We build sample-handling instruments in small series and sell them through dealers, who install and service them.
We need the XY unit of a bench autosampler: a powered arm that carries our syringe unit over vial trays and injection ports.

1. 1,000 units a year at a works cost of about €1,100. We are a machining and assembly shop. New tooling must pay back within 2,000 units, and we have no bench for setting guides or drives.
2. Travel of at least 600 mm sideways and 175 mm fore and aft.
3. At most 920 mm long with the terminal holder folded back, 170 mm high above the face it stands on, and 7 kg without legs and syringe unit.
4. It carries 2 kg at the arm's end, takes 20 N of needle force and moves at 250 mm/s on both axes. The end sags by no more than 0.5 mm under the 2 kg at full reach.
5. It returns to a vial within 0.2 mm, with nothing to readjust in service. With the power off, the operator can push both axes by hand.
6. The syringe unit takes three M4 screws at (28.5, 16), (14, 6) and (-14, 6) mm and 3 mm pins at (0, 6) and (-12, 18) mm, from the middle of the arm end's lower edge, seen from the front. It also needs a 20-way ribbon.
7. Legs and modules clamp from below with slot 6 nuts in two rows 31 mm apart.
8. Supply is 36 V DC, 150 W, from outside. Power, two modular jacks and a nine-pin serial plug are reached from behind.
9. Dealers lay module cables from behind: leave at least 400 mm of the rear open for them.
10. Drips from above and splashes from the vials in front must not reach the long axis's guides.
11. A holder for our hand terminal fits either end, turns and tilts by hand, and stays put under 15 N.

---

**What 2 kg at the end of the arm does**

The syringe unit weighs 20 N and the needle pushes up with 20 N, so a stab only unloads the arm. The free payload at full reach is worse, and a septum that grips the needle on its way out adds to it. I plan 687 mm of sideways travel and 199 mm fore and aft, which leaves room beyond the trays for a wash station. The nose then stands 14 to 213 mm ahead of the fixed beam.

**An arm that withdraws, over a beam with its slot behind**

A fixed arm with a carriage running along it would always stand at least 175 mm out over the trays. I let the whole arm slide instead, so it withdraws from the trays. The price is space behind: its rear end reaches 226 mm behind the beam.

The X carriage runs inside a closed beam and needs a slot for its bracket. A slot in the top takes drips and one in the front takes splashes, so it goes in the rear face. The bracket leaves there, turns up and carries the Y carriage inside the arm. The arm is 54 mm high and passes 3 mm over the beam, so its top is at 149 mm.

The beam is 80 by 92 mm and 828 mm long over its caps. The carriage with its buffers is 136 mm long and runs into the hollow caps: 823 - 136 = 687 mm. In the arm, 312 - 113 = 199 mm.

**Guides that set themselves**

Ball rails want long machined seats and careful alignment, which costs money and needs the setting bench we lack. I use hardened 6 mm rods in the extrusions. The seats are extruded at 6.2 mm and their lips are rolled shut over the rods.

Four bought track rollers run on each pair of rods. Two sit on fixed pins and two on sprung bronze levers. On X, a 216 N spring acts 13 mm from the pivot and the roller sits at 14 mm, so it is preloaded with 216 × 13/14 = 200 N. On Y the spring acts at 11 mm and gives 170 N. If the X rods are 0.3 mm off their spacing, the preload changes by 90 N/mm × (13/14)² × 0.3 = 23 N.

The groove touches the rod at 30 degrees, so a flank lifts only at preload × tan 30°: 115 N on X and 98 N on Y. At full reach the payload puts 20 × 287.5/69 = 83 N on the front X rod. The arm's own 10 N or so adds about 18 N, the carriages' 12 N about 6 N and the sprung pinion, which pushes the carriage down from its rack, about 24 N. That makes 66 N a roller. On Y the pinion's push relieves the front rollers, and the weights alone give about 43 N for each.

**A drive that yields to a hand and has no play**

A screw of 5 mm lead would need 3,000 rpm for 250 mm/s and, with the same motor, eight times the push by hand. A belt needs tensioning. A rack and pinion of module 0.5 avoids both. With 25 teeth, one turn moves 39.27 mm, so 250 mm/s takes 382 rpm and an eighth step is 0.025 mm.

I count on half the holding torque. X gives 0.20 N m / 6.25 mm = 32 N and Y gives 0.13 / 6.25 mm = 21 N, which I rate at 30 N and 20 N. X moves about 4.2 kg with payload; reaching 250 mm/s in 0.1 s takes 10.5 N. Y moves about 3 kg and takes 7.5 N. The rest covers rollers and ribbons.

Backlash would normally be set by hand. Here each motor sits on a rocking plate whose pivot lies on the rack's pitch line, so the driving force has no lever to push the pinion out. A 14 N spring at twice the pinion's distance holds the teeth together with about 24 N after the motor's weight. The 60 N peak force pushes them apart with 60 × tan 20° = 22 N. The spring's tolerance can use up that margin, so a stronger one has to be worked out; the rated 30 N takes only 11 N.

Both axes share motor plate, pinion, rollers, levers, pins, springs and sensors. That doubles their batch sizes and serves the cost.

**Which pieces earn a tool**

Beam and arm are 6063-T6 extrusions, since a die gives rod seats, rack channel and screw ports at once, and the beam's T-slots and drip lip too. The beam's slot stays closed in the die and is milled open afterwards. Its walls are 2.5 mm, which keeps the mass down. The end caps are die cast in A380 with draft. One shape fits both ends, so 2,000 units share the tool between 4,000 pieces.

Carriages, bracket, motor plates and nose plate are milled from 6061-T6. Each carriage gets all four pin bores in one set-up, because those bores place the rollers. Pins, sleeves and pinions are turned from 303 stainless steel. Panels and covers are laser cut. Racks are brass, to run against the stainless pinions in a thin film of PTFE grease.

Motors, rods, rollers, PTFE-lined bushes, light barriers and connectors are bought. The steppers run without encoders; one light barrier per axis finds home, 3 mm before a rubber buffer touches.

**Two rolling ribbon loops**

Two 20-way ribbons run from the motion board up through a notch in the rail, then round a loop inside the beam to the X carriage. One ends at a junction board for motors and sensors. The other passes through the bracket's hollow neck, rolls in a second loop in the arm and comes out at the nose. Both loops bend at about 21 mm radius, with a thin spring steel strip inside each to hold its shape. Clamps, and a clip at the nose, take the pull off the plugs.

The processor board and its sockets sit behind the right rear panel, and the motion board behind the left one. That leaves 458 mm open between them for the dealer. Threads in the rails there, most with their screws in place, can take a further panel.

**Built on the bench, rolled in from the end**

Both carriages are joined, dowelled and wired on the bench. With the right cap off they roll into the beam as one. The rods' chamfered ends push the sprung rollers back, and the pinion rolls on to the rack. The arm slides on from the front and is closed by its rear cap and nose plate. Caps, boards, panels and terminal holder follow. Service runs the same way backwards; one screw frees each rack.

**Check against the brief**

1. Cost and tool payback: not costed; the pieces, the assembly and each tool's saving over 2,000 units have to be priced before tools are ordered. Shared drive parts, extrusions and rolled-in rods serve it; an encoder on each axis will add to it. Nothing is set or shimmed: met.
2. Travel: met, 687 and 199 mm between buffers.
3. Size and mass: met as modelled. The beam is 828 mm long, and the folded holder adds about 5 mm. Height is 149 mm above the underside; the holder hangs about 33 mm below it, which the legs must clear. Mass is estimated at a little over 6 kg, to be worked out again with the changes below.
4. Payload and the needle's thrust: met at rest, with the 2 kg taken at the nose's face; each front roller sees 66 N against 115 N on X and 43 N against 98 N on Y. Needle pulled out: not shown. A grip of 20 N makes 66 + 42 = 108 N on X, more than the (200 - 23) × tan 30° = 102 N with the rods off; the grip has to be measured, and the preload raised to hold it together with the stronger drive spring. While driving, with the rods off their spacing, I estimate 72 N against 90 N on X, to be tested. Speed: to be tested, since the motors' torque at 382 rpm is only assumed. Sag: missed. I estimate 0.8 mm with the arm toward an end of the beam and 0.95 mm at its middle, before the give of the rollers and still to be measured. The full-length slot and the open rear bay let the beam twist, and carriages and bracket add their share. A panel over the bay would help but not reach 0.5 mm. The beam needs a closed cell between bay and guides, in the 21 mm of height left, and bracket and carriages need thicker walls; whether that reaches 0.5 mm within 7 kg, with the ribbons' notch cut into the cell, has to be calculated.
5. Return within 0.2 mm: to be tested; an eighth step is 0.025 mm and the mesh has no play at the rated force. Nothing to readjust: met, since springs hold both the rollers and the mesh. Pushing by hand: met, as the gearing does not lock; the effort is to be tested.
6. Syringe unit: met, with threads and pin holes as given and a window for the ribbon.
7. Legs: met, T-slots 31 mm apart.
8. Supply and sockets: met; a 4 A fuse guards the input, which is 144 W at 36 V.
9. Open rear: met, 458 mm, though three of the unit's own ribbons lie uncovered in the same bay and need a guard against the dealer's cables.
10. Drips and splashes: met for direct hits, since the beam's top and front are closed. Liquid that runs over the top edge and down the rear face would enter a bare slot, so a 1 mm drip lip stands above it and leaves 1 mm to the bracket. A drop can bridge that gap or fall from the lip on to the bracket's neck, which leads into the slot, and the slot has no seal. It needs one, or a dam on the neck and a wider gap, to be tested with the bracket passing. Vapour and dust can enter too.
11. Terminal holder: either cap takes it. The lip's 15 N × 32 mm = 0.48 N m is held by a clamped M4 joint good for about 1.7 N m, which a hand tilts with 53 N at the lip. The swing misses: a sideways push of 15 N × 152 mm = 2.3 N m at the plate's far edge needs about 1.9 kN on the bar's faces, more than the wave washer gives. A hand lever must clamp the bar to its post. With the M4 thread here, 50 N on a 30 mm lever gives about 1.9 kN, and at a friction of 0.15 the two faces then hold 2 × 1.9 kN × 0.15 × 4 mm = 2.3 N m, with nothing to spare: lever, thread and faces have to be worked out larger. Whether the post's glued M6 stud then holds the 2.3 N m without unscrewing is to be tested.

Two risks remain. A lost step goes unnoticed until the next homing, and nothing brakes the axes when the power fails. After bumping a hand, the arm could stab beside the vial: each axis needs an encoder, and the control must stop and keep the needle up when steps are missing, to be tested with a blocked arm. Its room and wiring have to be worked out. With the power gone, a coasting or pushed axis could bend a lowered needle: the buyer has to tell us whether the syringe unit lifts it by itself.

The model that follows doesn't have the stiffer beam, bracket and carriages, the stronger drive spring, the guards for slot and ribbons, the holder's hand lever or the encoders; the release and the dies of beam, caps and arm wait for them.

design.py (build123d, millimetres) builds the pieces and their assembly, and ends with product, the parts list, where each made piece names the folder of its shop programs. Its other words: bodies: what moves as one, the first standing still; joins: how the copies of a body hold; joints: a tree, each at 0 in the pose drawn; holds_by: the pair that keeps a setting, or hand, or load; flexible: thin and springy; stops: copies that meet at the end of a range; couples: gears, screws, belts and cables; springs: their two ends; cables: drawn only; order: each copy with the way it comes from, and how far; show: about six seconds of the product at work; stands: false if it is held, hung or bolted down; mounted: what a wall, door or bench holds; part_of: the larger machine; yearly: how many are made in a year; spec: the ratings, loads, sizes and flows of such a product; drives: what moves each axis; tools: tool points with their payload. Part 1 of 3:

FILE: design.py
import math

from build123d import *

# Beam sizes: x along the beam from its middle, y forward from its rear face, z up from its underside.

# ---- Screw holes
M3, M4, M5, M6 = 3, 4, 5, 6
CLEAR = {M3: 3.4, M4: 4.5, M5: 5.5}
SINK = {M3: 6.8, M4: 9.0}
PITCH = {M3: 0.5, M4: 0.7, M5: 0.8, M6: 1}
CORE = {d: d - p for d, p in PITCH.items()}
LEAD_IN = 0.3
SIDES = (-1, 1)
CORNER = 3.2  # inside corners of milled pockets
SHEET_T = 0.8

# ---- Beam
LIFT = 33.3  # the beam's underside above the lowest edge of the terminal holder
BEAM_L, BEAM_D, BEAM_H = 798, 80, 92
WALL, FLOOR = 2.5, 2
TOP_CHAMFER, FOOT_CHAMFER = 4, 1.5
SLOT_Z = (62, 79.5)
DRIP_LIP, DRIP_Z = 1, (80, 83)  # above the slot, with a sharp lower edge; it leaves 1 to the bracket
BAY_TOP, RAIL_H, RAIL_Y = 45, 8.5, 12
RAIL_Z = BAY_TOP - RAIL_H
DIVIDER_Z, DIVIDER_T, DIVIDER_RAMP = 31, 3, 7  # sunk between rail and front wall, to clear the X motor
TROUGH_W = 26.6  # guides the lower run of the X ribbons
NOTCH_X, NOTCH_TOP, NOTCH_R = (4, 38), 43.7, 5
NOTCH_Y = 54  # the notch runs on into the divider and lets the ribbons down
GROOVE_PITCH, GROOVE_W, GROOVE_DEEP = 3, 1.6, 0.5
BEAM_GROOVES = [4 + GROOVE_PITCH * k for k in (*range(7), *range(12, 28))]
T_SLOT_Y = (24.5, 55.5)  # for the slot 6 nuts of legs and modules
T_MOUTH, T_LIP, T_WIDE, T_HIGH, T_WALL = 6.2, 1.8, 11, 3.5, 1.8
SCREW_HOLE = 6  # in the floor, for the screws of the bay's clamp
PORT_R, PORT_DEEP = 3.3, 12  # screw ports for M3
SCREW_ROWS = (6.5, 40.5)
BEAM_PORTS = [(y, z) for edge, z in ((8.5, SCREW_ROWS[0]), (8.5, SCREW_ROWS[1]), (6, 86)) for y in (edge, BEAM_D - edge)]
BLANK_SCREWS, BAY_SCREWS, PROCESSOR_SCREWS = (-377.5, -292.5), (-250, -124, 83.5, 167), (208.5, 293.5, 378.5)
SPARE_HOLES = (-82.5, 42)
RAIL_HOLES = sorted(BLANK_SCREWS + BAY_SCREWS + PROCESSOR_SCREWS + SPARE_HOLES)

# ---- End caps
CAP_T, CAP_PROUD = 15, 0.3
CAP_WALL, CAP_RIM, CAP_BOSS_R, CAP_SEAT, CAP_BORE, CAP_FILLET = 2.5, 6, 4.6, 7, 6.2, 0.6
DRAFT_OUT, DRAFT_IN = 1.2, 2.5
FLAG_BOSS_R, FLAG_BOSS_Z, CAP_FLAG_TAP = 3.2, 6.5, 5.8

# ---- Panels, boards and sockets
PANEL_T, PANEL_GAP = 1.5, 0.2
BLANK_X, PROCESSOR_X = (-BEAM_L / 2 + PANEL_GAP, -270.8), (187, BEAM_L / 2 - PANEL_GAP)
PANEL_Z = (FLOOR + PANEL_GAP, BAY_TOP - PANEL_GAP)
BOARD_T, BOARD_TOP, BOARD_Y, BOARD_HOLE = 1.6, 14.5, (2, 76), 3.2
BOARD_Z = BOARD_TOP - BOARD_T
GUIDE_DEEP, GUIDE_RIB, GUIDE_PLAY = 4, 2.8, 0.2  # the groove that carries the boards' front edge
GUIDE_MOUTH, GUIDE_FLARE = 2, 1.5  # its lead-in
PROCESSOR_BOARD_X, MOTION_BOARD_X = (189, 397), (-397, -292)
ANGLE_L, ANGLE_W, ANGLE_H, ANGLE_T = 60, 20, 15, 3
ANGLE_X = {"processor": 218, "motion": -344.5}
ANGLE_PITCH, ANGLE_SCREW_Z = 52, 24
ANGLE_BOARD_PITCH, ANGLE_BOARD_Y = 40, 16
ANGLE_SINK = 6.4  # clears the flange of a weld stud
POWER_X, POWER_Z, POWER_D = 258.7, 21.3, 14.5
LAMP_X, LAMP_Z = 275.3, 17.7
BUZZER_X, BUZZER_Z, BUZZER_WINDOW = 288.4, 19, (7, 6)
BUZZER_Y = 9.5
JACK_X, JACK_W, JACK_H, JACK_DEEP = (327, 349), 16.5, 13.5, 15.8  # shielded jack RJHSE5380
JACK_PLAY = 0.4  # a side, before the panel is coated
DSUB_X, DSUB_Z, DSUB_PITCH = 375.6, 21.3, 25  # D-sub size E, IEC 60807
# Pads and pegs of the panel's sockets: x from the socket's middle, y, hole.
POWER_PADS = [(s * x, y, 1.6) for x, y in ((2.5, 15.5), (2.9, 11), (6, 6)) for s in SIDES]
JACK_PEGS = [(s * x, y, d) for x, y, d in ((6.35, 4.96, 3.25), (8.13, 8.39, 1.57)) for s in SIDES]
DSUB_PEGS = [(s * DSUB_PITCH / 2, 10.62, 3.2) for s in SIDES]
BUS_HEADER = (201, 42)
MOTION_HEADERS = {"bus": (-300, 54), "carriage": (-313, 54), "head": (-326, 54)}

# ---- Guides, the same on both axes
ROD_D, SEAT_HALF, SEAT_LIP = 6, 4.2, 1.3
ROD_SHORT = 1  # at each end, so that the caps seat on the profile and never on a rod
X_ROD_L = BEAM_L - 2 * ROD_SHORT
OPEN_SEAT = 6.2  # a seat as extruded; its lips are rolled shut over the rod, which presses the rod on the seat's floor
ROLLER_D, ROLLER_BORE, ROLLER_W, ROLLER_HUB, ROLLER_REACH = 17, 5, 8, 8.4, 10.5  # track roller LFR 50/5-6
ARCH_R, ARCH_ANGLE = 3.3, 30  # its groove is a pointed arch that touches the rod at two points
PIN_D, PIN_L, COLLAR_D, COLLAR_T, JOURNAL_L = 6, 9.8, 10, 2, 7.8
PIN_PRESS, PIN_PLAY = 0.03, 0.02
PIN_TAP, PIN_DRILL = 6.5, 8
DECK_T = 10
BUFFER_D, BUFFER_H, BUFFER_STEM, BUFFER_HOLE, BUFFER_GRIP = 7, 3, 4, 4.5, 0.4

# ---- Roller levers, the same on both axes: x along the lever from its pivot, y toward the rod, z from the roller's seat
# The rollers of one rod are sprung, with 200 N each on X and 170 N on Y; 0.3 more or less between the rods changes that by an eighth, and nothing is set.
LEVER_ROLLER, LEVER_T, LEVER_BOSS_R, LEVER_NOSE = (14, -1.3), 4, 3.9, (22, 1.4)
LEVER_HUB_R, LEVER_HUB_L = 5.2, 10.5  # its bore is greased
LEVER_LUG_X, LEVER_LUG_Y, LEVER_LUG_Z, LEVER_LUG_R = (6.5, 17.5), (3.5, 6), -14.8, 1  # the spring presses on this lug
LEVER_GIVE = 2  # degrees; under an overload the roller gives way by 0.5 and no more, so it can't leave its rod
LEVER_PIN_HEAD, PIVOT_COLLAR_T, NECK_D, HUB_PROUD = (7, 0.7), 1, 5, 0.2
DISC_D, DISC_BORE, DISC_T, DISC_FREE, DISC_FITTED = 10, 5.2, 0.4, 0.7, 0.55  # disc spring DIN 2093 B 10: it holds the hub on the pivot's collar with 155 N
PRELOAD_D, PRELOAD_WIRE, PRELOAD_COILS, PRELOAD_FREE, PRELOAD_L = 8.5, 1.7, 3, 12.4, 10  # ground ends, solid at 8.5; 90 N/mm, 216 N as fitted
PRELOAD_X, PRELOAD_Z, PRELOAD_POCKET = {"X": 13, "Y": 11}, -10.5, 8.8
PRELOAD_SEAT, LEVER_FLOOR = LEVER_LUG_Y[0] - PRELOAD_L, -LEVER_T - PIVOT_COLLAR_T

# ---- Drives, the same on both axes: z along the motor's shaft from its flange, y toward the rack
MODULE, TEETH, PRESSURE, BACKLASH = 0.5, 25, 20, 0.02  # rack and pinion run in a thin film of PTFE grease
PITCH_R, TOOTH_PITCH = MODULE * TEETH / 2, math.pi * MODULE
PINION_HUB_D, PINION_HUB_L, PINION_FACE, PINION_AT = 11, 7, 5, 2.5  # the teeth run 0.8 inside the rack's side, clear of the channel's lip
RACK_W, RACK_H, RACK_PLAY, RACK_LEDGE, RACK_WALL, RACK_LIP = 8, 6, 0.3, 1.5, 2, 5
RACK_TEETH = {"X": 506, "Y": 198}  # both ends lie in a gap, so the pinion rolls on and off
X_RACK_SCREW, Y_RACK_SCREW = (-390, 3), 140  # beyond the pinion's travel: from the rack's middle, and behind its pitch line
RACK_SEAT, RACK_ROOF, RACK_RELIEF = (6, 2.3), 4.5, 7  # for the Y rack's screw: counterbore, tapped roof, and its head's way through the ledge
MOTOR_S, MOTOR_HOLES, MOTOR_PILOT, MOTOR_CORNER = 42.3, 31, 22, 4.5  # NEMA 17 face
MOTOR_L, MOTOR_FRONT, MOTOR_REAR, MOTOR_LEADS = {"X": 40, "Y": 34}, 8, 9, 5.4
MOTOR_ROOM = 22.3  # from its axis to the carriage
SHAFT_D, SHAFT_L, SHAFT_FLAT, SHAFT_FLAT_L = 5, 15, 2, 12
FLANGE_TO_WALL = 17
PLATE_T, PLATE_S, PLATE_R, PLATE_GAP = 4, 40, 3, 43.2
SHOULDER_D, SHOULDER_L, SHOULDER_THREAD, SHOULDER_NECK, SHOULDER_HEAD = 6, 12, 9.5, (3.86, 2.4), (10, 4.5)  # shoulder screw ISO 7379, 6 x 12, M5
EAR_X, HUB_R, HUB_PLAY, PIVOT_SEAT, PIVOT_POST = 28, 6.5, 0.2, -10.5, (11.2, 10.5)  # the pivot lies on the pitch line, so the drive's force has no lever
BUSH_BORE, BUSH_D, BUSH_L = 8, 10, 12  # wrapped bush with a PTFE lining, ISO 3547
SLEEVE_PLAY, SLEEVE_BORE, SLEEVE_SEAT, SLEEVE_HEAD = 0.02, 4.3, 3, (9.6, 1.3)  # f7 for the bush; it stands in a bored seat; its screw takes 2.5 N m, 3 kN
EAR_UNDER, EAR_T, EAR_W, EAR_HOLE, EAR_TRAVEL = 9.5, 3, 11, 6.6, 1  # the pinion can follow the rack by 0.45 each way, and can't leave its teeth
SPRING_D, SPRING_WIRE, SPRING_COILS, SPRING_FREE, SPRING_Z, SPRING_POCKET = 8.5, 0.8, 4, 14, -1.5, 9  # 14 N on the ear hold 24 N on the teeth
SPRING_L = SHOULDER_L - EAR_T - EAR_TRAVEL
SPRING_SEAT, EAR_STOP = EAR_UNDER - SPRING_L, EAR_UNDER - EAR_TRAVEL
SHOULDER_TAP = SHOULDER_THREAD + 2

# ---- Home sensors and ribbons
SENSOR_PITCH, SENSOR_L, SENSOR_W, SENSOR_FOOT, SENSOR_H, SENSOR_FORK = 19, 24.5, 6.3, 2.5, 10.8, 12.4
SENSOR_EYE, HOME_LEAD = 8.5, 3  # the light's height above the sensor's foot; the flag breaks it this far before the buffer touches
FLAG_T, FLAG_W, FLAG_L, FLAG_PITCH, FLAG_ASIDE, FLAG_RISE = 1, 8, 11, 8, 8, 12
FLAG_HOLES = [(FLAG_ASIDE, FLAG_RISE + k * FLAG_PITCH) for k in range(2)]
WAYS, WAY_PITCH, WAY_D, LEAD_D = 20, 1.27, 0.9, 2  # high-flex ribbon, 28 AWG in 19 strands, 105 C
STRIP_T = 0.08  # a spring steel strip, 16 wide and cambered to R21, lies inside each loop and bears 530 MPa in its bend
CLAMP_L, CLAMP_W, CLAMP_H, CLAMP_PITCH, CLAMP_GAP, CLAMP_TAP = 38, 8, 4.5, 31, (25.8, 1.6), 5.5  # it squeezes two ribbons and a strip by a seventh
HEADER_H, PLUG_SEAT, PLUG_H, PLUG_RIBBON = 8.9, 2.5, 11.5, 9.2  # box header and socket, IEC 60603-13
PLUG_L, PLUG_W, PLUG_SEAM, PLUG_LATCH = 30.5, 6.2, (7.2, 0.4), (3, 1.5)  # its cover lies on the ribbon and is latched at both ends
WIRE_SOCKET_H, WIRE_PLUG_H = 6, 8  # 2 mm wire-to-board connector
X_RIBBON_Y, BAY_CLAMP_X, CLIP_AT = BEAM_D / 2, 46, (-25, 35)
BUS_FOLD_X, BUS_FOLD_R = (-286.5, -280), 4  # the bus ribbon's slack lies behind the blank panel, and lets the processor panel swing out by 100
LOOP_X = -93  # the middle of the X loop's bend; it rolls half as far as the carriage
TRAY_W, TRAY_FOOT, TRAY_L, TRAY_RISE, TRAY_SLOPE, TRAY_R, TRAY_TONGUE = 26, 7, 61, 6.3, 30, 2, (21, 19.5)
TAPE_W, TAPE_L, TAPE_T = 6, 36, 0.2

# ---- X carriage: x from its middle
X_NOW = 244.5
X_ROD_Z, X_MOTOR_Z = 50.5, 62.5
X_ROD_Y = (WALL + ROD_D / 2, BEAM_D - WALL - ROD_D / 2)
X_ROLLER_Y, X_ROLLER_X = (X_ROD_Y[0] + ROLLER_REACH, X_ROD_Y[1] - ROLLER_REACH), 47
X_DECK_Z = X_ROD_Z + ROLLER_W / 2 + COLLAR_T
X_FLANGE_Y, X_RACK_Y = BEAM_D - WALL - FLANGE_TO_WALL, BEAM_D - WALL - RACK_PLAY - RACK_W / 2
X_HALF, X_REAR, X_HIGH = 65, 8, 21.5
X_FRONT, X_BACK_WALL, X_LINK, X_BUTTRESS, X_HUB_ROOM = 68.5, 14, 19, 31.5, 37.5
X_FORK, X_CLAMP_WALL = -44, (-34.5, 60)  # the ribbon loop lies in the fork
X_CLAMP_X, X_BUFFER, X_SPRING_LEDGE = -39, (22.5, 6.5), 65.5
X_LEVER_X, X_LEVER_ROOM, X_LUG_SLOT = (-60, 35), (-6, 23.5, 21), (8, 12.4, 13.3)  # a sunk field and a slot in the underside take each lever
X_SKIN, X_SKIN_T = 38, 1.2  # beside the bracket's foot; it closes the slots, and stops the levers while the carriage is out of the beam
X_SEAT_H = X_MOTOR_Z + EAR_STOP - X_DECK_Z  # the level that stops the ear and carries the junction board
JUNCTION_X, JUNCTION_Y, JUNCTION_BOSS, JUNCTION_LEDGE = (35, 63), (14.5, 65), 7, 23.5
JUNCTION_SCREWS = [(58, 19), (58, 60)]
JUNCTION_HEADER = (41, X_RIBBON_Y)
JUNCTION_SOCKETS = {"X motor": (50, 30), "Y motor": (50, 44), "Y sensor": (58, 30), "X sensor": (58, 44)}
X_END = BEAM_L / 2 + CAP_T - CAP_WALL - X_HALF - BUFFER_H
X_FLAG_X, X_SENSOR_Y, X_FLAG_Z = BEAM_L / 2 + FLAG_BOSS_Z, BEAM_D / 2, X_DECK_Z - SENSOR_EYE
X_SENSOR_X = X_FLAG_X - FLAG_L + HOME_LEAD - X_END

# ---- Bracket
BRACKET_W, BRACKET_Y, BRACKET_LEG, BRACKET_Z, BRACKET_R = 46, -21, -2, 65, 10
FOOT_W, FOOT_T, FOOT_R = 68, 4, 2
FOOT_TAP = 7.5
FOOT_SCREWS = [(x, z) for x in (-28.5, 28.5) for z in (6.8, 16.2)]
BRACKET_NECK = SLOT_Z[0] + 1  # the neck is a closed box that fills the slot
DUCT_W, DUCT_Y, DUCT_Z = 33, -15.5, 75  # an open channel under the cover; a ribbon plug passes its straight window in the neck
COVER_SCREWS, COVER_TAP, COVER_GAP = [(-19.75, -5.5), (19.75, -5.5)], 6.2, 0.2
TOP_SCREWS, TOP_TAP, TOP_SEAT = [(-7.2, -8.5), (7.2, -8.5)], 10.3, 10.2
DOWELS, DOWEL_D, DOWEL_L = [(-17, -13), (14, -4.6)], 3, 10
DOWEL_SLOT, DOWEL_PLAY, DOWEL_SLOT_DEEP = 0.6, 0.03, 5.5  # the Y carriage takes the second dowel in a slot: its travel, its play across and its depth

# ---- Arm: x from its middle, y from its rear face, z from its underside
ARM_Y, ARM_Z = -30, 95
ARM_L, ARM_W, ARM_H, ARM_CHAMFER = 320, 72, 54, 3.5
ARM_WALL, ARM_ROOF, ARM_OPEN = 3, 3.5, 55
REAR_CAP_T, NOSE_T = 3, 5
TUBE_L = ARM_L - REAR_CAP_T - NOSE_T
Y_ROD_L = TUBE_L - 2 * ROD_SHORT
ARM_PORTS = [(x, z) for x in (-31.5, 31.5) for z in (6.5, 49.5)]
ARM_GROOVES = [6 + GROOVE_PITCH * k for k in range(15)]
NIB_X, NIB_W, NIB_H = 22, 1.5, 2
WINDOW_W, WINDOW_Z, WINDOW_R = 50, (40, 51), 2
HEAD_SCREWS, NOSE_SINK = [(-28.5, 16), (-14, 6), (14, 6)], 0.6
HEAD_PINS, STRIP_SCREW = [(0, 6), (12, 18)], (0, 35)  # behind the ribbon
HEAD_PLUG_X = 5
Y_ROD_X = ARM_W / 2 - ARM_WALL - ROD_D / 2

# ---- Y carriage: x from its middle, heights from its underside
Y_DECK_Z, Y_MOTOR_Y, Y_MOTOR_Z, Y_FLANGE_X = 93.5, 43, 119, -11
Y_ENDS, Y_WIDE, Y_DECK_T, Y_WAY_H, Y_BED_H = (-21, 86), 52, 14.5, 7.5, 3
Y_BED_PLAY, Y_BED_RELIEF = (1, 0.5), 9.5  # the ribs on both sides of the motor's bed carry the front rollers
Y_NOTCH, Y_CLAMP_Y, Y_CLAMP_ROOM, Y_SENSOR_ROOM = -15, 4.3, (41, -0.7, 9.3), 76.5
Y_PIVOT_H, Y_SPRING_H = 37.5, Y_MOTOR_Z + EAR_STOP - Y_DECK_Z
Y_ROLLER_X, Y_ROLLER_Y = Y_ROD_X - ROLLER_REACH, (-10.5, 79)
Y_LEVER_Y, Y_EAR = (-17.5, 65), 1.5  # the left side is longer by this at each end
Y_LEVER_ROOM, Y_RIM, Y_LUG_STOP = (-6.4, 26, -11), (20, 2.25), 2.9  # as the lever sees them; the rim stops its nose while the arm is off
Y_BUFFERS = [(20.5, Y_ENDS[0], 7), (0, Y_ENDS[1], 4)]
Y_ROD_Z = Y_DECK_Z + Y_DECK_T + COLLAR_T + ROLLER_W / 2
Y_RACK_X = Y_FLANGE_X - FLANGE_TO_WALL + RACK_PLAY + RACK_W / 2
Y_RANGE = (Y_ENDS[1] + BUFFER_H - (ARM_Y + ARM_L - NOSE_T), Y_ENDS[0] - BUFFER_H - (ARM_Y + REAR_CAP_T))
Y_SENSOR_Y, Y_FLAG_Z = Y_ENDS[1] + BUFFER_H - FLAG_L + HOME_LEAD, Y_DECK_Z + Y_WAY_H + SENSOR_EYE

# ---- Terminal holder
POST_D, POST_L, POST_Y = 10, 13, 55
STUD_L, STUD_TAP = 12, 7  # an M6 stud, half in the post and half in the cap's rim
SPIGOT_D, SPIGOT_PLAY, SPIGOT_L, SPIGOT_TAP = 7, 0.06, 10.6, 8.5
WASHER_SEAT, SPIGOT_CONE = (6, 0.8), 0.5  # for the wave washer
BAR_S, BAR_L = 10, 75
BAR_TAP = 11.5
LOCK_WASHER = (7, 4.3, 0.5)  # ribbed on both faces; one lies under the screw's head and one between lug and bar
HOLDER_W, HOLDER_L, HOLDER_T, HOLDER_LIP, HOLDER_LEFT = 51, 82, 3.5, (8, 5), 32
LUG_W, LUG_T, LUG_H, LUG_INSET, LIP_HOLE = 13, 5, 9, 2, 3
HOLDER_SWING, HOLDER_TILT = -5, -5

LOW = (Align.CENTER, Align.CENTER, Align.MIN)
HIGH = (Align.CENTER, Align.CENTER, Align.MAX)


# ---------------------------------------------------------------- sketches and features
def span(u0, u1, v0, v1, radius=0):
    """A rectangle between two pairs of edges."""
    w, h = abs(u1 - u0), abs(v1 - v0)
    with BuildSketch(mode=Mode.PRIVATE) as s:
        with Locations(((u0 + u1) / 2, (v0 + v1) / 2)):
            RectangleRounded(w, h, radius) if radius else Rectangle(w, h)
    return s.sketch


def facing(point, normal):
    """A place whose z stands out of a face."""
    return Plane(point, z_dir=normal).location


def bored(d, deep, tapped=0):
    """The room of a drilled hole with its point, from z = 0 down; d is the thread if it is tapped."""
    r = (CORE[d] if tapped else d) / 2
    mouth = [(d / 2, 0), (d / 2, -tapped), (r, -tapped)] if tapped else [(r, 0)]
    with BuildPart(mode=Mode.PRIVATE) as p:
        with BuildSketch(Plane.XZ):
            Polygon((0, 0), *mouth, (r, -deep), (0, -deep - r * math.tan(math.radians(20))), align=None)
        revolve(axis=Axis.Z)
    return p.part


def blind_thread(d, deep):
    return bored(d, deep + 2 * PITCH[d], deep)


def groove(face, inward, z):
    """One groove of a ribbed face."""
    return Polygon((face, z - GROOVE_W / 2), (face + inward * GROOVE_DEEP, z - GROOVE_W / 6), (face + inward * GROOVE_DEEP, z + GROOVE_W / 6),
                   (face, z + GROOVE_W / 2), (face - inward, z), align=None, mode=Mode.SUBTRACT)


def port(u, v, opens):
    """A screw port at the core size of M3, open toward that angle."""
    with BuildSketch(mode=Mode.PRIVATE) as s:
        with Locations(Location((u, v), opens)):
            Circle(CORE[M3] / 2)
            Polygon((0, -0.6), (1.2, -0.6), (4.6, -1.4), (4.6, 1.4), (1.2, 0.6), (0, 0.6), align=None)
    return s.sketch


def rod_seat(wall, inward, z, seat):
    """A block on a wall that grips a guide rod over more than half its round."""
    with BuildSketch(mode=Mode.PRIVATE) as s:
        add(span(wall - inward, wall + inward * (ROD_D / 2 + SEAT_LIP), z - SEAT_HALF, z + SEAT_HALF))
        with Locations((wall + inward * ROD_D / 2, z)):
            Circle(seat / 2, mode=Mode.SUBTRACT)
    return s.sketch


def rack_channel(wall, middle, pitch_z, roof):
    """Ledge, roof and lip round a rack with its teeth down; the sprung pinion presses the rack on the roof."""
    inward = math.copysign(1, middle - wall)
    side, lip = middle - inward * (RACK_W / 2 + RACK_PLAY), middle + inward * RACK_W / 2
    ledge, back = pitch_z - MODULE - RACK_PLAY, pitch_z - MODULE + RACK_H
    with BuildSketch(mode=Mode.PRIVATE) as s:
        add(span(wall - inward, side + inward * RACK_LEDGE, ledge - RACK_WALL, back))
        add(span(wall - inward, lip + inward * RACK_WALL, back - RACK_LIP, back + roof))
        add(span(side, lip, ledge, back), mode=Mode.SUBTRACT)
    return s.sketch


def beam_outline(grow=0):
    with BuildSketch(mode=Mode.PRIVATE) as s:
        add(span(-grow, BEAM_D + grow, -grow, BEAM_H + grow))
        chamfer(s.vertices().group_by(Axis.Y)[-1], TOP_CHAMFER)
        chamfer(s.vertices().group_by(Axis.Y)[0], FOOT_CHAMFER)
    return s.sketch


def arm_outline():
    with BuildSketch(mode=Mode.PRIVATE) as s:
        add(span(-ARM_W / 2, ARM_W / 2, 0, ARM_H))
        chamfer(s.vertices(), ARM_CHAMFER)
    return s.sketch


# ---------------------------------------------------------------- beam
def divider():
    """The floor of the carriage's room, with the ribbons' trough."""
    front, ramp_top = BEAM_D - WALL, RAIL_Z + DIVIDER_T + 1
    under = [(RAIL_Y, RAIL_Z), (RAIL_Y + DIVIDER_RAMP, DIVIDER_Z)]
    over = [(RAIL_Y, ramp_top), (RAIL_Y + DIVIDER_RAMP - 2, RAIL_Z)]
    across = lambda points: [(BEAM_D - y, z) for y, z in points[::-1]]
    with BuildSketch(mode=Mode.PRIVATE) as s:
        Polygon(*under, *across(under), (front, RAIL_Z), (front, ramp_top), *across(over)[::-1], *over[::-1], align=None)
        add(span(X_RIBBON_Y - TROUGH_W / 2, X_RIBBON_Y + TROUGH_W / 2, DIVIDER_Z + DIVIDER_T, RAIL_Z), mode=Mode.SUBTRACT)
    return s.sketch


def board_guide():
    """Two lips with a flared mouth."""
    front, low, high = BEAM_D - WALL, BOARD_Z - GUIDE_PLAY, BOARD_TOP + GUIDE_PLAY
    throat, mouth = front - GUIDE_DEEP, front - GUIDE_DEEP - GUIDE_MOUTH
    with BuildSketch(mode=Mode.PRIVATE) as s:
        add(span(mouth, front, SCREW_ROWS[0] + PORT_R - 1, high + GUIDE_RIB))
        Polygon((mouth, low - GUIDE_FLARE), (throat, low), (front, low), (front, high), (throat, high), (mouth, high + GUIDE_FLARE), align=None, mode=Mode.SUBTRACT)
    return s.sketch


def beam_section(seat=ROD_D):
    front = BEAM_D - WALL
    with BuildSketch(mode=Mode.PRIVATE) as s:
        add(beam_outline())
        add(span(WALL, front, FLOOR, BEAM_H - WALL), mode=Mode.SUBTRACT)
        add(span(-1, WALL, FLOOR, BAY_TOP), mode=Mode.SUBTRACT)  # board bay
        add(span(PANEL_T, RAIL_Y, FLOOR, FLOOR + RAIL_H))  # panel rails
        add(span(PANEL_T, RAIL_Y, RAIL_Z, BAY_TOP))
        add(divider())
        for y, z in BEAM_PORTS:
            if z > BAY_TOP or y > BEAM_D / 2:
                with Locations((y, z)):
                    Circle(PORT_R)
                add(span(y, front if y > BEAM_D / 2 else WALL, z - PORT_R, z + PORT_R))
                if not RAIL_Z < z < BAY_TOP:
                    add(span(y - PORT_R, y + PORT_R, z, FLOOR if z < BAY_TOP else BEAM_H - WALL))
                    add(span(y, front if y > BEAM_D / 2 else WALL, z, FLOOR if z < BAY_TOP else BEAM_H - WALL))
        add(rod_seat(WALL, 1, X_ROD_Z, seat))
        add(rod_seat(front, -1, X_ROD_Z, seat))
        add(span(WALL, X_ROD_Y[0] + SEAT_LIP, BAY_TOP, X_ROD_Z - SEAT_HALF))
        add(rack_channel(front, X_RACK_Y, X_MOTOR_Z + PITCH_R, RACK_WALL))
        add(board_guide())
        low, high = DRIP_Z
        Polygon((WALL / 2, low + DRIP_LIP), (WALL / 2, high), (0, high), (-DRIP_LIP, high - DRIP_LIP), (-DRIP_LIP, low), (0, low + DRIP_LIP), align=None)
        for y in T_SLOT_Y:
            add(span(y - T_WIDE / 2 - T_WALL, y + T_WIDE / 2 + T_WALL, 0, T_LIP + T_HIGH + T_WALL))
            add(span(y - T_WIDE / 2, y + T_WIDE / 2, T_LIP, T_LIP + T_HIGH), mode=Mode.SUBTRACT)
            add(span(y - T_MOUTH / 2, y + T_MOUTH / 2, -1, T_LIP), mode=Mode.SUBTRACT)
        for (y, z), opens in zip(BEAM_PORTS, (90, 150, -90, 120, -45, -135)):
            add(port(y, z, opens), mode=Mode.SUBTRACT)
        for z in BEAM_GROOVES:
            groove(BEAM_D, -1, z)
    return s.sketch


BAY_CLAMP_SCREWS = [(BAY_CLAMP_X, X_RIBBON_Y + s * CLAMP_PITCH / 2) for s in SIDES]
X_RACK_SCREW_AT = (X_RACK_SCREW[0], X_RACK_Y - RACK_W / 2 - RACK_WALL, X_MOTOR_Z + PITCH_R + X_RACK_SCREW[1])


def make_x_profile(seat=ROD_D):
    with BuildPart() as p:
        extrude(Plane.YZ * beam_section(seat), amount=BEAM_L / 2, both=True)
        with BuildSketch(Plane.YZ):  # the slot is closed in the die and milled open
            add(span(-1, WALL + 1, *SLOT_Z))
        extrude(amount=BEAM_L, both=True, mode=Mode.SUBTRACT)
        with BuildSketch(Plane.XZ):
            add(span(*NOTCH_X, DIVIDER_Z - 2 * NOTCH_R, NOTCH_TOP, NOTCH_R))
        extrude(amount=-NOTCH_Y, mode=Mode.SUBTRACT)
        with Locations(*[facing((x, 0, z), (0, -1, 0)) for x in RAIL_HOLES for z in SCREW_ROWS]):
            Cylinder(M3 / 2, RAIL_Y + 1, align=HIGH, mode=Mode.SUBTRACT)
        with Locations(*[facing((s * BEAM_L / 2, y, z), (s, 0, 0)) for s in SIDES for y, z in BEAM_PORTS]):
            Cylinder(M3 / 2, PORT_DEEP, align=HIGH, mode=Mode.SUBTRACT)
        with Locations(facing(X_RACK_SCREW_AT, (0, -1, 0))):
            Cylinder(CLEAR[M3] / 2, RACK_WALL, align=HIGH, mode=Mode.SUBTRACT)
        for d, high in ((SCREW_HOLE, RAIL_H), (M3, RAIL_Z)):
            with Locations(*BAY_CLAMP_SCREWS):
                Cylinder(d / 2, high, align=LOW, mode=Mode.SUBTRACT)
    return p.part


CAP_HOLES = [(y - BEAM_D / 2, z) for y, z in BEAM_PORTS]
CAP_FLAG_HOLES = [(X_SENSOR_Y - BEAM_D / 2 + x, X_FLAG_Z - y) for x, y in FLAG_HOLES]


def cap_casting():
    """The end cap as cast: z = 0 lies on the profile, x across the beam, y up."""
    floor, half = CAP_T - CAP_WALL, BEAM_D / 2
    with BuildPart() as p:
        extrude(Pos(-half, 0) * beam_outline(CAP_PROUD), amount=CAP_T, taper=DRAFT_OUT)
        with BuildSketch() as room:
            add(span(CAP_RIM - half, half - CAP_RIM, CAP_RIM, BEAM_H - CAP_WALL))
            with Locations(*CAP_HOLES):
                Circle(CAP_BOSS_R, mode=Mode.SUBTRACT)
            fillet(room.vertices(), 1.6)
        extrude(amount=floor, taper=DRAFT_IN, mode=Mode.SUBTRACT)
        with BuildSketch(Plane.XY.offset(FLAG_BOSS_Z)):
            with Locations((CAP_FLAG_HOLES[0][0], CAP_FLAG_HOLES[0][1] - FLAG_PITCH / 2)):
                SlotCenterToCenter(FLAG_PITCH, 2 * FLAG_BOSS_R, rotation=90)
        extrude(amount=floor - FLAG_BOSS_Z + 0.5, taper=-DRAFT_IN)
        fillet(p.edges().filter_by(lambda e: abs(e.center().Z - floor) < 0.01), CAP_FILLET)
        with Locations(*[(x, y, 0) for x, y in CAP_HOLES]):
            Cone(CLEAR[M3] / 2 + 0.3, CLEAR[M3] / 2, CAP_SEAT, align=LOW, mode=Mode.SUBTRACT)
        with Locations(*[(x, y, CAP_SEAT) for x, y in CAP_HOLES]):
            Cone(CAP_BORE / 2, CAP_BORE / 2 + 0.35, CAP_T - CAP_SEAT, align=LOW, mode=Mode.SUBTRACT)
    return p.part


def make_end_cap():
    with BuildPart() as p:
        add(cap_casting())
        with Locations(*[facing((x, y, FLAG_BOSS_Z), (0, 0, -1)) for x, y in CAP_FLAG_HOLES]):
            add(blind_thread(M3, CAP_FLAG_TAP), mode=Mode.SUBTRACT)
        with Locations(facing((POST_Y - BEAM_D / 2, -1, CAP_T / 2), (0, -1, 0))):  # the terminal holder fits either cap
            Cylinder(M6 / 2, CAP_RIM + 2, align=HIGH, mode=Mode.SUBTRACT)
            Cylinder(POST_D / 2 + 0.5, 1, align=HIGH, mode=Mode.SUBTRACT)  # spot face
    return p.part


def panel_sketch(ends, screws):
    """A rear panel, its origin under its middle."""
    middle = sum(ends) / 2
    with BuildSketch(mode=Mode.PRIVATE) as s:
        add(span(ends[0] - middle, ends[1] - middle, *PANEL_Z, 0.5))
        with Locations(*[(x - middle, z) for x in screws for z in SCREW_ROWS]):
            Circle(CLEAR[M3] / 2, mode=Mode.SUBTRACT)
    return s.sketch


def angle_screws(board):
    return [ANGLE_X[board] + s * ANGLE_PITCH / 2 for s in SIDES]


def board_screws(board):
    return [(ANGLE_X[board] + s * ANGLE_BOARD_PITCH / 2, ANGLE_BOARD_Y) for s in SIDES]


def dsub_shape(w, h, r):
    lean = h / 2 * math.tan(math.radians(10))
    with BuildSketch(mode=Mode.PRIVATE) as s:
        Polygon((-w / 2 + lean, -h / 2), (w / 2 - lean, -h / 2), (w / 2 + lean, h / 2), (-w / 2 - lean, h / 2), align=None)
        fillet(s.vertices(), r)
    return s.sketch


def make_blank_panel():
    with BuildPart() as p:
        extrude(panel_sketch(BLANK_X, BLANK_SCREWS), amount=PANEL_T)
    return p.part


def make_processor_panel():
    middle = sum(PROCESSOR_X) / 2
    with BuildPart() as p:
        with BuildSketch():
            add(panel_sketch(PROCESSOR_X, PROCESSOR_SCREWS))
            with Locations(*[(x - middle, ANGLE_SCREW_Z) for x in angle_screws("processor")], (LAMP_X - middle, LAMP_Z),
                           *[(DSUB_X - middle + s * DSUB_PITCH / 2, DSUB_Z) for s in SIDES]):
                Circle(CLEAR[M3] / 2, mode=Mode.SUBTRACT)
            with Locations((POWER_X - middle, POWER_Z)):
                Circle(POWER_D / 2, mode=Mode.SUBTRACT)
            with Locations((BUZZER_X - middle, BUZZER_Z)):
                RectangleRounded(*BUZZER_WINDOW, 0.5, mode=Mode.SUBTRACT)
            with Locations(*[(x - middle, BOARD_TOP + JACK_H / 2) for x in JACK_X]):
                RectangleRounded(JACK_W + 2 * JACK_PLAY, JACK_H + 2 * JACK_PLAY, 0.3, mode=Mode.SUBTRACT)
            with Locations((DSUB_X - middle, DSUB_Z)):
                add(dsub_shape(18.2, 10, 2.8), mode=Mode.SUBTRACT)
        extrude(amount=PANEL_T)
    return p.part


def make_board_angle():
    with BuildPart() as p:
        with BuildSketch(Plane.YZ):
            add(span(0, ANGLE_W, 0, ANGLE_T))
            add(span(0, ANGLE_T, 0, ANGLE_H))
        extrude(amount=ANGLE_L / 2, both=True)
        with Locations(*[facing((s * ANGLE_PITCH / 2, 0, ANGLE_SCREW_Z - BOARD_TOP), (0, -1, 0)) for s in SIDES]):
            CounterSinkHole(CLEAR[M3] / 2, ANGLE_SINK / 2, counter_sink_angle=90)
        with Locations(*[(s * ANGLE_BOARD_PITCH / 2, ANGLE_BOARD_Y - PANEL_T) for s in SIDES]):
            Hole(M3 / 2)
    return p.part


def bare_board(ends_x, ends_y, screws, pegs=()):
    """A circuit board, its origin at its rear left corner."""
    with BuildPart() as p:
        extrude(span(0, ends_x[1] - ends_x[0], 0, ends_y[1] - ends_y[0]), amount=BOARD_T)
        for x, y, d in [*[(x, y, BOARD_HOLE) for x, y in screws], *pegs]:
            with Locations((x - ends_x[0], y - ends_y[0])):
                Hole(d / 2)
    return p.part


def make_processor_board():
    sockets = [(POWER_X, POWER_PADS), *[(x, JACK_PEGS) for x in JACK_X], (DSUB_X, DSUB_PEGS)]
    return bare_board(PROCESSOR_BOARD_X, BOARD_Y, board_screws("processor"), [(middle + x, y, d) for middle, pegs in sockets for x, y, d in pegs])


def make_motion_board():
    return bare_board(MOTION_BOARD_X, BOARD_Y, board_screws("motion"))


def make_junction_board():
    return bare_board(JUNCTION_X, JUNCTION_Y, JUNCTION_SCREWS)


# ---------------------------------------------------------------- guides and drives
def rack(count):
    """Pitch line on z = 0, teeth up, a gap in the middle and half a gap at each end."""
    end, root, slope = count * TOOTH_PITCH / 2, -1.25 * MODULE, math.tan(math.radians(PRESSURE))
    flanks = [(s * (TOOTH_PITCH / 4 - z * slope), z) for s, z in ((1, root), (1, MODULE), (-1, MODULE), (-1, root))]
    teeth = [(end - (k + 0.5) * TOOTH_PITCH + x, z) for k in range(count) for x, z in flanks]
    with BuildPart(mode=Mode.PRIVATE) as p:
        with BuildSketch(Plane.XZ):
            Polygon((end, MODULE - RACK_H), (end, root), *teeth, (-end, root), (-end, MODULE - RACK_H), align=None)
        extrude(amount=RACK_W / 2, both=True)
    return p.part


def make_x_rack():
    with BuildPart() as p:
        add(rack(RACK_TEETH["X"]))
        with Locations(facing((X_RACK_SCREW[0], 0, -X_RACK_SCREW[1]), (0, 1, 0))):
            Cylinder(M3 / 2, RACK_W, mode=Mode.SUBTRACT)
    return p.part


def make_y_rack():
    with BuildPart() as p:
        add(rack(RACK_TEETH["Y"]))
        with Locations((-Y_RACK_SCREW, 0, MODULE)):
            CounterBoreHole(CLEAR[M3] / 2, RACK_SEAT[0] / 2, RACK_SEAT[1], RACK_H)
    return p.part


def pinion_teeth():
    """Involute teeth, one of them on +x."""
    alpha = math.radians(PRESSURE)
    base, root, tip = PITCH_R * math.cos(alpha), PITCH_R - 1.25 * MODULE, PITCH_R + MODULE
    involute = lambda a: math.tan(a) - a
    half = lambda r: (TOOTH_PITCH / 2 - BACKLASH) / (2 * PITCH_R) + involute(alpha) - involute(math.acos(min(base / r, 1)))
    polar = lambda r, a: (r * math.cos(a), r * math.sin(a))
    step, radii = 2 * math.pi / TEETH, (base, PITCH_R, tip)
    with BuildSketch(mode=Mode.PRIVATE) as s:
        with BuildLine():
            for a in (k * step for k in range(TEETH)):
                for side in SIDES:
                    Line(polar(root, a + side * half(base)), polar(base, a + side * half(base)))
                    ThreePointArc(*[polar(r, a + side * half(r)) for r in radii])
                ThreePointArc(polar(tip, a - half(tip)), polar(tip, a), polar(tip, a + half(tip)))
                ThreePointArc(polar(root, a + half(base)), polar(root, a + step / 2), polar(root, a + step - half(base)))
        make_face()
    return s.sketch


def make_pinion():
    with BuildPart() as p:
        Cylinder(PINION_HUB_D / 2, PINION_HUB_L, align=LOW)
        extrude(Plane.XY.offset(PINION_HUB_L) * pinion_teeth(), amount=PINION_FACE, dir=(0, 0, 1))
        Hole(SHAFT_D / 2)
        with Locations(facing((0, 0, PINION_HUB_L / 2), (1, 0, 0))):
            Cylinder(M3 / 2, PINION_HUB_D, align=LOW, mode=Mode.SUBTRACT)
    return p.part


MOTOR_SCREWS = [(a * MOTOR_HOLES / 2, b * MOTOR_HOLES / 2) for a in SIDES for b in SIDES]
PIVOT = (-EAR_X, PITCH_R)
HUB_BACK, EAR_BACK, SLEEVE_L = PIVOT_SEAT + HUB_PLAY, SPRING_Z - EAR_W / 2, SLEEVE_SEAT + BUSH_L + 2 * HUB_PLAY


def motor_plate_outline():
    half = PLATE_S / 2
    with BuildSketch(mode=Mode.PRIVATE) as s:
        RectangleRounded(PLATE_S, PLATE_S, PLATE_R)
        add(span(-EAR_X - HUB_R, 0, PITCH_R - HUB_R, half, HUB_R))
        add(span(0, EAR_X + EAR_W / 2, EAR_UNDER, EAR_UNDER + EAR_T))
        fillet(s.vertices().filter_by(lambda v: abs(abs(v.X) - half) < 0.01 and abs(v.Y) < half - PLATE_R - 1), CORNER)
    return s.sketch


def motor_plate_ear(side):
    """What reaches back beside the motor: the hub on -x, the spring's ear on +x."""
    with BuildSketch(mode=Mode.PRIVATE) as s:
        add(motor_plate_outline())
        add(span(side * PLATE_GAP / 2, side * PLATE_S, -PLATE_S, PLATE_S), mode=Mode.INTERSECT)
    return s.sketch


def make_motor_plate():
    """A rocker: it turns with a bush on a sleeve, and a spring under its ear holds the pinion in the rack without backlash."""
    with BuildPart() as p:
        extrude(motor_plate_outline(), amount=PLATE_T, dir=(0, 0, 1))
        extrude(motor_plate_ear(-1), amount=-HUB_BACK, dir=(0, 0, -1))
        extrude(motor_plate_ear(1), amount=-EAR_BACK, dir=(0, 0, -1))
        Hole(MOTOR_PILOT / 2 + 0.1)
        with Locations(*[(x, y, PLATE_T) for x, y in MOTOR_SCREWS]):
            CounterSinkHole(CLEAR[M3] / 2, SINK[M3] / 2, counter_sink_angle=90)
        with Locations(PIVOT):
            Hole(BUSH_D / 2)
        with Locations(facing((EAR_X, EAR_UNDER, SPRING_Z), (0, 1, 0))):
            Cylinder(EAR_HOLE / 2, 2 * (EAR_T + CORNER), mode=Mode.SUBTRACT)
    return p.part


def make_rocker_sleeve():
    """z = 0 bears on the floor of its seat; the head leaves the bush its end play."""
    with BuildPart() as p:
        Cylinder((BUSH_BORE - SLEEVE_PLAY) / 2, SLEEVE_L, align=LOW)
        chamfer(p.edges().filter_by(GeomType.CIRCLE).group_by(Axis.Z)[0], LEAD_IN)
        with Locations((0, 0, SLEEVE_L)):
            Cylinder(SLEEVE_HEAD[0] / 2, SLEEVE_HEAD[1], align=LOW)
        Hole(SLEEVE_BORE / 2)
    return p.part


def sleeve_seat():
    """The room in a post for a sleeve and its screw, from z = 0 down."""
    with BuildPart(mode=Mode.PRIVATE) as p:
        Cylinder(BUSH_BORE / 2, SLEEVE_SEAT, align=HIGH)
        Cone(BUSH_BORE / 2, BUSH_BORE / 2 + LEAD_IN, LEAD_IN, align=HIGH)
        Cylinder(M4 / 2, PIVOT_POST[1], align=HIGH)
    return p.part


def make_drive_spring():
    with BuildPart() as p:
        Cylinder(SPRING_D / 2, SPRING_L, align=LOW)
        Hole(SPRING_D / 2 - SPRING_WIRE)
    return p.part


def make_roller_spring():
    with BuildPart() as p:
        Cylinder(PRELOAD_D / 2, PRELOAD_L, align=LOW)
        Hole(PRELOAD_D / 2 - PRELOAD_WIRE)
    return p.part


def roller_journal():
    """It stands on z = 0, and is a little shorter than the roller's inner ring."""
    with BuildPart(mode=Mode.PRIVATE) as p:
        Cylinder((ROLLER_BORE - PIN_PLAY / 2) / 2, JOURNAL_L, align=LOW)
        chamfer(p.edges().filter_by(GeomType.CIRCLE).group_by(Axis.Z)[-1], LEAD_IN)
    return p.part


def pin_shank(collar):
    """The shank is pressed in until the collar lies on z = 0."""
    with BuildPart(mode=Mode.PRIVATE) as p:
        Cylinder((PIN_D + PIN_PRESS) / 2, PIN_L, align=HIGH)
        chamfer(p.edges().filter_by(GeomType.CIRCLE).group_by(Axis.Z)[0], LEAD_IN)
        Cylinder(COLLAR_D / 2, collar, align=LOW)
    return p.part

def make_fixed_pin():
    with BuildPart() as p:
        add(pin_shank(COLLAR_T))
        with Locations((0, 0, COLLAR_T)):
            add(roller_journal())
        with Locations((0, 0, COLLAR_T + JOURNAL_L)):
            add(bored(M3, PIN_DRILL, PIN_TAP), mode=Mode.SUBTRACT)
    return p.part


def make_lever_pin():
    """It is pressed through the lever up to its head; z = 0 is the roller's seat."""
    with BuildPart() as p:
        add(roller_journal())
        Cylinder((ROLLER_BORE + PIN_PRESS) / 2, LEVER_T, align=HIGH)
        with Locations((0, 0, -LEVER_T)):
            Cylinder(LEVER_PIN_HEAD[0] / 2, LEVER_PIN_HEAD[1], align=HIGH)
        with Locations((0, 0, JOURNAL_L)):
            add(bored(M3, PIN_DRILL, PIN_TAP), mode=Mode.SUBTRACT)
    return p.part


PIVOT_TOP = PIVOT_COLLAR_T + LEVER_HUB_L + DISC_FITTED


def make_pivot_pin():
    """A lever turns on it; the neck sets the disc spring's height."""
    with BuildPart() as p:
        add(pin_shank(PIVOT_COLLAR_T))
        Cylinder((PIN_D - PIN_PLAY) / 2, PIVOT_COLLAR_T + LEVER_HUB_L - HUB_PROUD, align=LOW)
        chamfer(p.edges().filter_by(GeomType.CIRCLE).group_by(Axis.Z)[-1], LEAD_IN)
        Cylinder(NECK_D / 2, PIVOT_TOP, align=LOW)
        with Locations((0, 0, PIVOT_TOP)):
            add(bored(M3, PIN_DRILL, PIN_TAP), mode=Mode.SUBTRACT)
    return p.part


def lever_lug():
    with BuildSketch(mode=Mode.PRIVATE) as s:
        add(span(*LEVER_LUG_X, *LEVER_LUG_Y))
        fillet(s.vertices().group_by(Axis.Y)[-1], LEVER_LUG_R)
    return s.sketch


def lever_plan():
    """A web joins the hub, the roller's boss and the lug; the nose reaches on to its stop."""
    (roller_x, roller_y), (nose, half) = LEVER_ROLLER, LEVER_NOSE
    with BuildSketch(mode=Mode.PRIVATE) as s:
        Circle(LEVER_HUB_R)
        with Locations(LEVER_ROLLER):
            Circle(LEVER_BOSS_R)
        add(lever_lug())
        Polygon((0, -LEVER_HUB_R), (roller_x, roller_y - LEVER_BOSS_R), (LEVER_LUG_X[1], 0), (LEVER_LUG_X[1], LEVER_LUG_Y[0]), (LEVER_LUG_X[0] + LEVER_LUG_R, LEVER_LUG_Y[1]), (0, LEVER_HUB_R), align=None)
        add(span(roller_x, nose, -half, half))
        fillet(s.vertices().filter_by(lambda v: abs(abs(v.Y) - half) < 0.01 and v.X < nose - 1), CORNER)
    return s.sketch


def make_roller_lever():
    """The thread in the lug takes the X lock screw, which guides the spring and stops the lever."""
    with BuildPart() as p:
        extrude(lever_plan(), amount=LEVER_T, dir=(0, 0, -1))
        extrude(lever_lug(), amount=-LEVER_LUG_Z, dir=(0, 0, -1))
        with Locations((0, 0, -LEVER_T)):
            Cylinder(LEVER_HUB_R, LEVER_HUB_L, align=LOW)
        Hole(PIN_D / 2)
        with Locations(LEVER_ROLLER):
            Hole(ROLLER_BORE / 2)
        with Locations(facing((PRELOAD_X["X"], LEVER_LUG_Y[1], PRELOAD_Z), (0, 1, 0))):
            Hole(M3 / 2)
    return p.part


def make_home_flag():
    """The blade stands on the origin and points along z; the foot lies on z = 0."""
    heel, toe = -FLAG_T / 2, FLAG_ASIDE + FLAG_W / 2
    with BuildPart() as p:
        with BuildSketch(Plane.XZ) as bent:
            add(span(heel, toe, 0, FLAG_T))
            add(span(heel, heel + FLAG_T, 0, FLAG_L))
            fillet(bent.vertices().filter_by(lambda v: abs(v.X - heel) + abs(v.Y) < 0.1), 2 * FLAG_T)
            fillet(bent.vertices().filter_by(lambda v: abs(v.X - heel - FLAG_T) + abs(v.Y - FLAG_T) < 0.1), FLAG_T)
        extrude(amount=FLAG_W / 2, both=True)
        extrude(span(toe - FLAG_W, toe, 0, FLAG_HOLES[1][1] + FLAG_W / 2), amount=FLAG_T)
        with Locations(*FLAG_HOLES):
            Hole(CLEAR[M3] / 2)
    return p.part


def tray_plan():
    with BuildSketch(mode=Mode.PRIVATE) as s:
        Rectangle(CLAMP_W, CLAMP_L)
        add(span(0, TRAY_L, -TRAY_W / 2, TRAY_W / 2))
        add(span(TRAY_TONGUE[0], TRAY_L, -TRAY_TONGUE[1], 0))
        with GridLocations(0, CLAMP_PITCH, 1, 2):
            Circle(CLEAR[M3] / 2, mode=Mode.SUBTRACT)
    return s.sketch


def make_ribbon_tray():
    """Its foot lies under the X clamp; it carries the ribbons and their fold over the motor."""
    slope = math.radians(TRAY_SLOPE)
    crest, lean = TRAY_FOOT + TRAY_RISE / math.tan(slope), SHEET_T * math.tan(slope / 2)
    outer, inner = [(TRAY_FOOT, 0), (crest - lean, TRAY_RISE + SHEET_T)], [(crest, TRAY_RISE), (TRAY_FOOT - lean, SHEET_T)]
    with BuildPart() as p:
        with BuildSketch(Plane.XZ) as bent:
            Polygon((-CLAMP_W, 0), outer[0], inner[0], (TRAY_L, TRAY_RISE), (TRAY_L, TRAY_RISE + SHEET_T), outer[1], inner[1], (-CLAMP_W, SHEET_T), align=None)
            for corners, radius in ((outer, TRAY_R + SHEET_T), (inner, TRAY_R)):
                fillet(bent.vertices().filter_by(lambda v: any(math.dist((v.X, v.Y), c) < 0.01 for c in corners)), radius)
        extrude(amount=CLAMP_L, both=True)
        extrude(tray_plan(), amount=TRAY_L, both=True, mode=Mode.INTERSECT)
    return p.part


def make_ribbon_clamp():
    with BuildPart() as p:
        Box(CLAMP_L, CLAMP_W, CLAMP_H, align=LOW)
        Box(CLAMP_GAP[0], CLAMP_W, CLAMP_GAP[1], align=LOW, mode=Mode.SUBTRACT)
        with GridLocations(CLAMP_PITCH, 0, 2, 1):
            Hole(CLEAR[M3] / 2)
    return p.part


# ---------------------------------------------------------------- carriages and bracket
X_PINS = {"pivot": [(x, X_ROLLER_Y[0] + LEVER_ROLLER[1]) for x in X_LEVER_X], "fixed": [(s * X_ROLLER_X, X_ROLLER_Y[1]) for s in SIDES]}
X_RECESS = -COLLAR_T - LEVER_FLOOR
X_PRELOADS = [(x + PRELOAD_X["X"], y - PRELOAD_SEAT, -COLLAR_T - PRELOAD_Z) for x, y in X_PINS["pivot"]]  # the floors of the springs' pockets
X_SENSOR_SCREWS = [(X_SENSOR_X, X_SENSOR_Y + s * SENSOR_PITCH / 2) for s in SIDES]
X_CLAMP_SCREWS = [(X_CLAMP_X, X_RIBBON_Y + s * CLAMP_PITCH / 2) for s in SIDES]
X_PIVOT = (EAR_X, X_FLANGE_Y + PIVOT_SEAT, X_MOTOR_Z + PITCH_R - X_DECK_Z)
X_SPRING = (-EAR_X, X_FLANGE_Y + SPRING_Z, X_MOTOR_Z + SPRING_SEAT - X_DECK_Z)
X_POST = (MOTOR_ROOM, MOTOR_ROOM + PIVOT_POST[0], X_PIVOT[1] - PIVOT_POST[1], X_PIVOT[1])


def x_carriage_plan():
    """The deck from above, with room for the bracket's foot, the motor, its lead, its rocker's hub and the ribbon loop."""
    with BuildSketch(mode=Mode.PRIVATE) as s:
        add(span(-X_HALF, X_HALF, X_REAR - X_SKIN_T, X_FRONT, 1))
        add(span(-X_SKIN, X_SKIN, 0, X_REAR, CORNER), mode=Mode.SUBTRACT)
        add(span(-MOTOR_ROOM, MOTOR_ROOM, X_LINK, BEAM_D, CORNER), mode=Mode.SUBTRACT)
        add(span(0, X_POST[1], X_LINK, X_POST[2], CORNER), mode=Mode.SUBTRACT)
        add(span(0, X_HUB_ROOM, X_POST[3], BEAM_D, CORNER), mode=Mode.SUBTRACT)
        add(span(-BEAM_D, X_FORK, X_RIBBON_Y - TROUGH_W / 2, X_RIBBON_Y + TROUGH_W / 2, CORNER), mode=Mode.SUBTRACT)
    return s.sketch


def above_x_deck(*fields):
    """Those fields, less the ribbon's way out."""
    with BuildSketch(mode=Mode.PRIVATE) as s:
        add(fields)
        add(span(-DUCT_W / 2, DUCT_W / 2, 0, BEAM_D), mode=Mode.SUBTRACT)
        add(x_carriage_plan(), mode=Mode.INTERSECT)
    return s.sketch


def x_carriage_uprights():
    """The back wall, thick behind the bracket's foot, the clamp's wall and the pivot's post."""
    walls = span(-X_HALF, X_HALF, 0, X_CLAMP_WALL[1]) - span(X_CLAMP_WALL[0], BEAM_D, X_LINK, BEAM_D, CORNER) - span(X_BUTTRESS, BEAM_D, X_BACK_WALL, BEAM_D, CORNER)
    return above_x_deck(walls - span(-BEAM_D, X_FORK, X_BACK_WALL, BEAM_D, CORNER), span(*X_POST))


def x_carriage_seats():
    """The left ledge holds the drive's spring and one lever's; the right one holds the other lever's and, with a boss, carries the junction board."""
    with BuildSketch(mode=Mode.PRIVATE) as boss:
        with Locations(JUNCTION_SCREWS[1]):
            Circle(JUNCTION_BOSS / 2)
    left = span(-X_HALF, 0, 0, X_SPRING_LEDGE) - span(-BEAM_D, X_FORK, JUNCTION_LEDGE, BEAM_D, CORNER)
    return above_x_deck(left, span(0, X_HALF, 0, JUNCTION_LEDGE), boss.sketch)


def x_lever_rooms():
    """The levers' sunk fields are open to the rear and to the carriage's ends."""
    with BuildSketch(mode=Mode.PRIVATE) as s:
        add(span(-BEAM_D, X_LEVER_X[0] + X_LEVER_ROOM[1], 0, X_LEVER_ROOM[2], CORNER))
        add(span(X_LEVER_X[1] + X_LEVER_ROOM[0], BEAM_D, 0, X_LEVER_ROOM[2], CORNER))
    return s.sketch


def x_lug_slots():
    rear, front, deep = X_LUG_SLOT
    with BuildSketch(mode=Mode.PRIVATE) as s:
        with Locations(*[(x + sum(LEVER_LUG_X) / 2, (rear + front) / 2) for x in X_LEVER_X]):
            SlotCenterToCenter(LEVER_LUG_X[1] - LEVER_LUG_X[0], front - rear)
    return s.sketch


def make_x_carriage():
    """z = 0 is the deck's underside; y is the beam's."""
    with BuildPart() as p:
        extrude(x_carriage_plan(), amount=DECK_T)
        extrude(x_carriage_uprights(), amount=X_HIGH, dir=(0, 0, 1))
        extrude(x_carriage_seats(), amount=X_SEAT_H, dir=(0, 0, 1))
        extrude(x_lever_rooms(), amount=X_RECESS, dir=(0, 0, 1), mode=Mode.SUBTRACT)
        extrude(x_lug_slots(), amount=X_LUG_SLOT[2], dir=(0, 0, 1), mode=Mode.SUBTRACT)
        with Locations(*JUNCTION_SCREWS, *X_SENSOR_SCREWS):
            Hole(M3 / 2)
        with Locations((*X_SPRING[:2], X_SEAT_H)):
            CounterBoreHole(M5 / 2, SPRING_POCKET / 2, X_SEAT_H - X_SPRING[2], X_SEAT_H)
        with Locations(facing(X_PIVOT, (0, 1, 0))):
            add(sleeve_seat(), mode=Mode.SUBTRACT)
        with Locations(*[(x, y, X_HIGH) for x, y in X_CLAMP_SCREWS]):
            add(blind_thread(M3, CLAMP_TAP), mode=Mode.SUBTRACT)
        with Locations(*X_PINS["pivot"], *X_PINS["fixed"]):
            Hole(PIN_D / 2)
        with Locations(*[facing(floor, (0, -1, 0)) for floor in X_PRELOADS]):
            Cylinder(PRELOAD_POCKET / 2, 2 * PRELOAD_L, align=LOW, mode=Mode.SUBTRACT)
        with Locations(*[facing((x, X_REAR, z), (0, -1, 0)) for x, z in FOOT_SCREWS]):
            add(blind_thread(M4, FOOT_TAP), mode=Mode.SUBTRACT)
        with Locations(*[facing((s * X_HALF, *X_BUFFER), (s, 0, 0)) for s in SIDES]):
            add(bored(BUFFER_STEM, BUFFER_HOLE), mode=Mode.SUBTRACT)
    return p.part


def bracket_foot():
    with BuildSketch(mode=Mode.PRIVATE) as s:
        add(span(-FOOT_W / 2, FOOT_W / 2, 0, X_HIGH))
        fillet(s.vertices().group_by(Axis.Y)[0], FOOT_R)
    return s.sketch


BRACKET_REAR, BRACKET_UNDER, BRACKET_H = BRACKET_Y + SHEET_T, BRACKET_Z + SHEET_T - X_DECK_Z, Y_DECK_Z - X_DECK_Z


def duct_section(low):
    return span(-DUCT_W / 2, DUCT_W / 2, low, DUCT_Z - X_DECK_Z, CORNER)
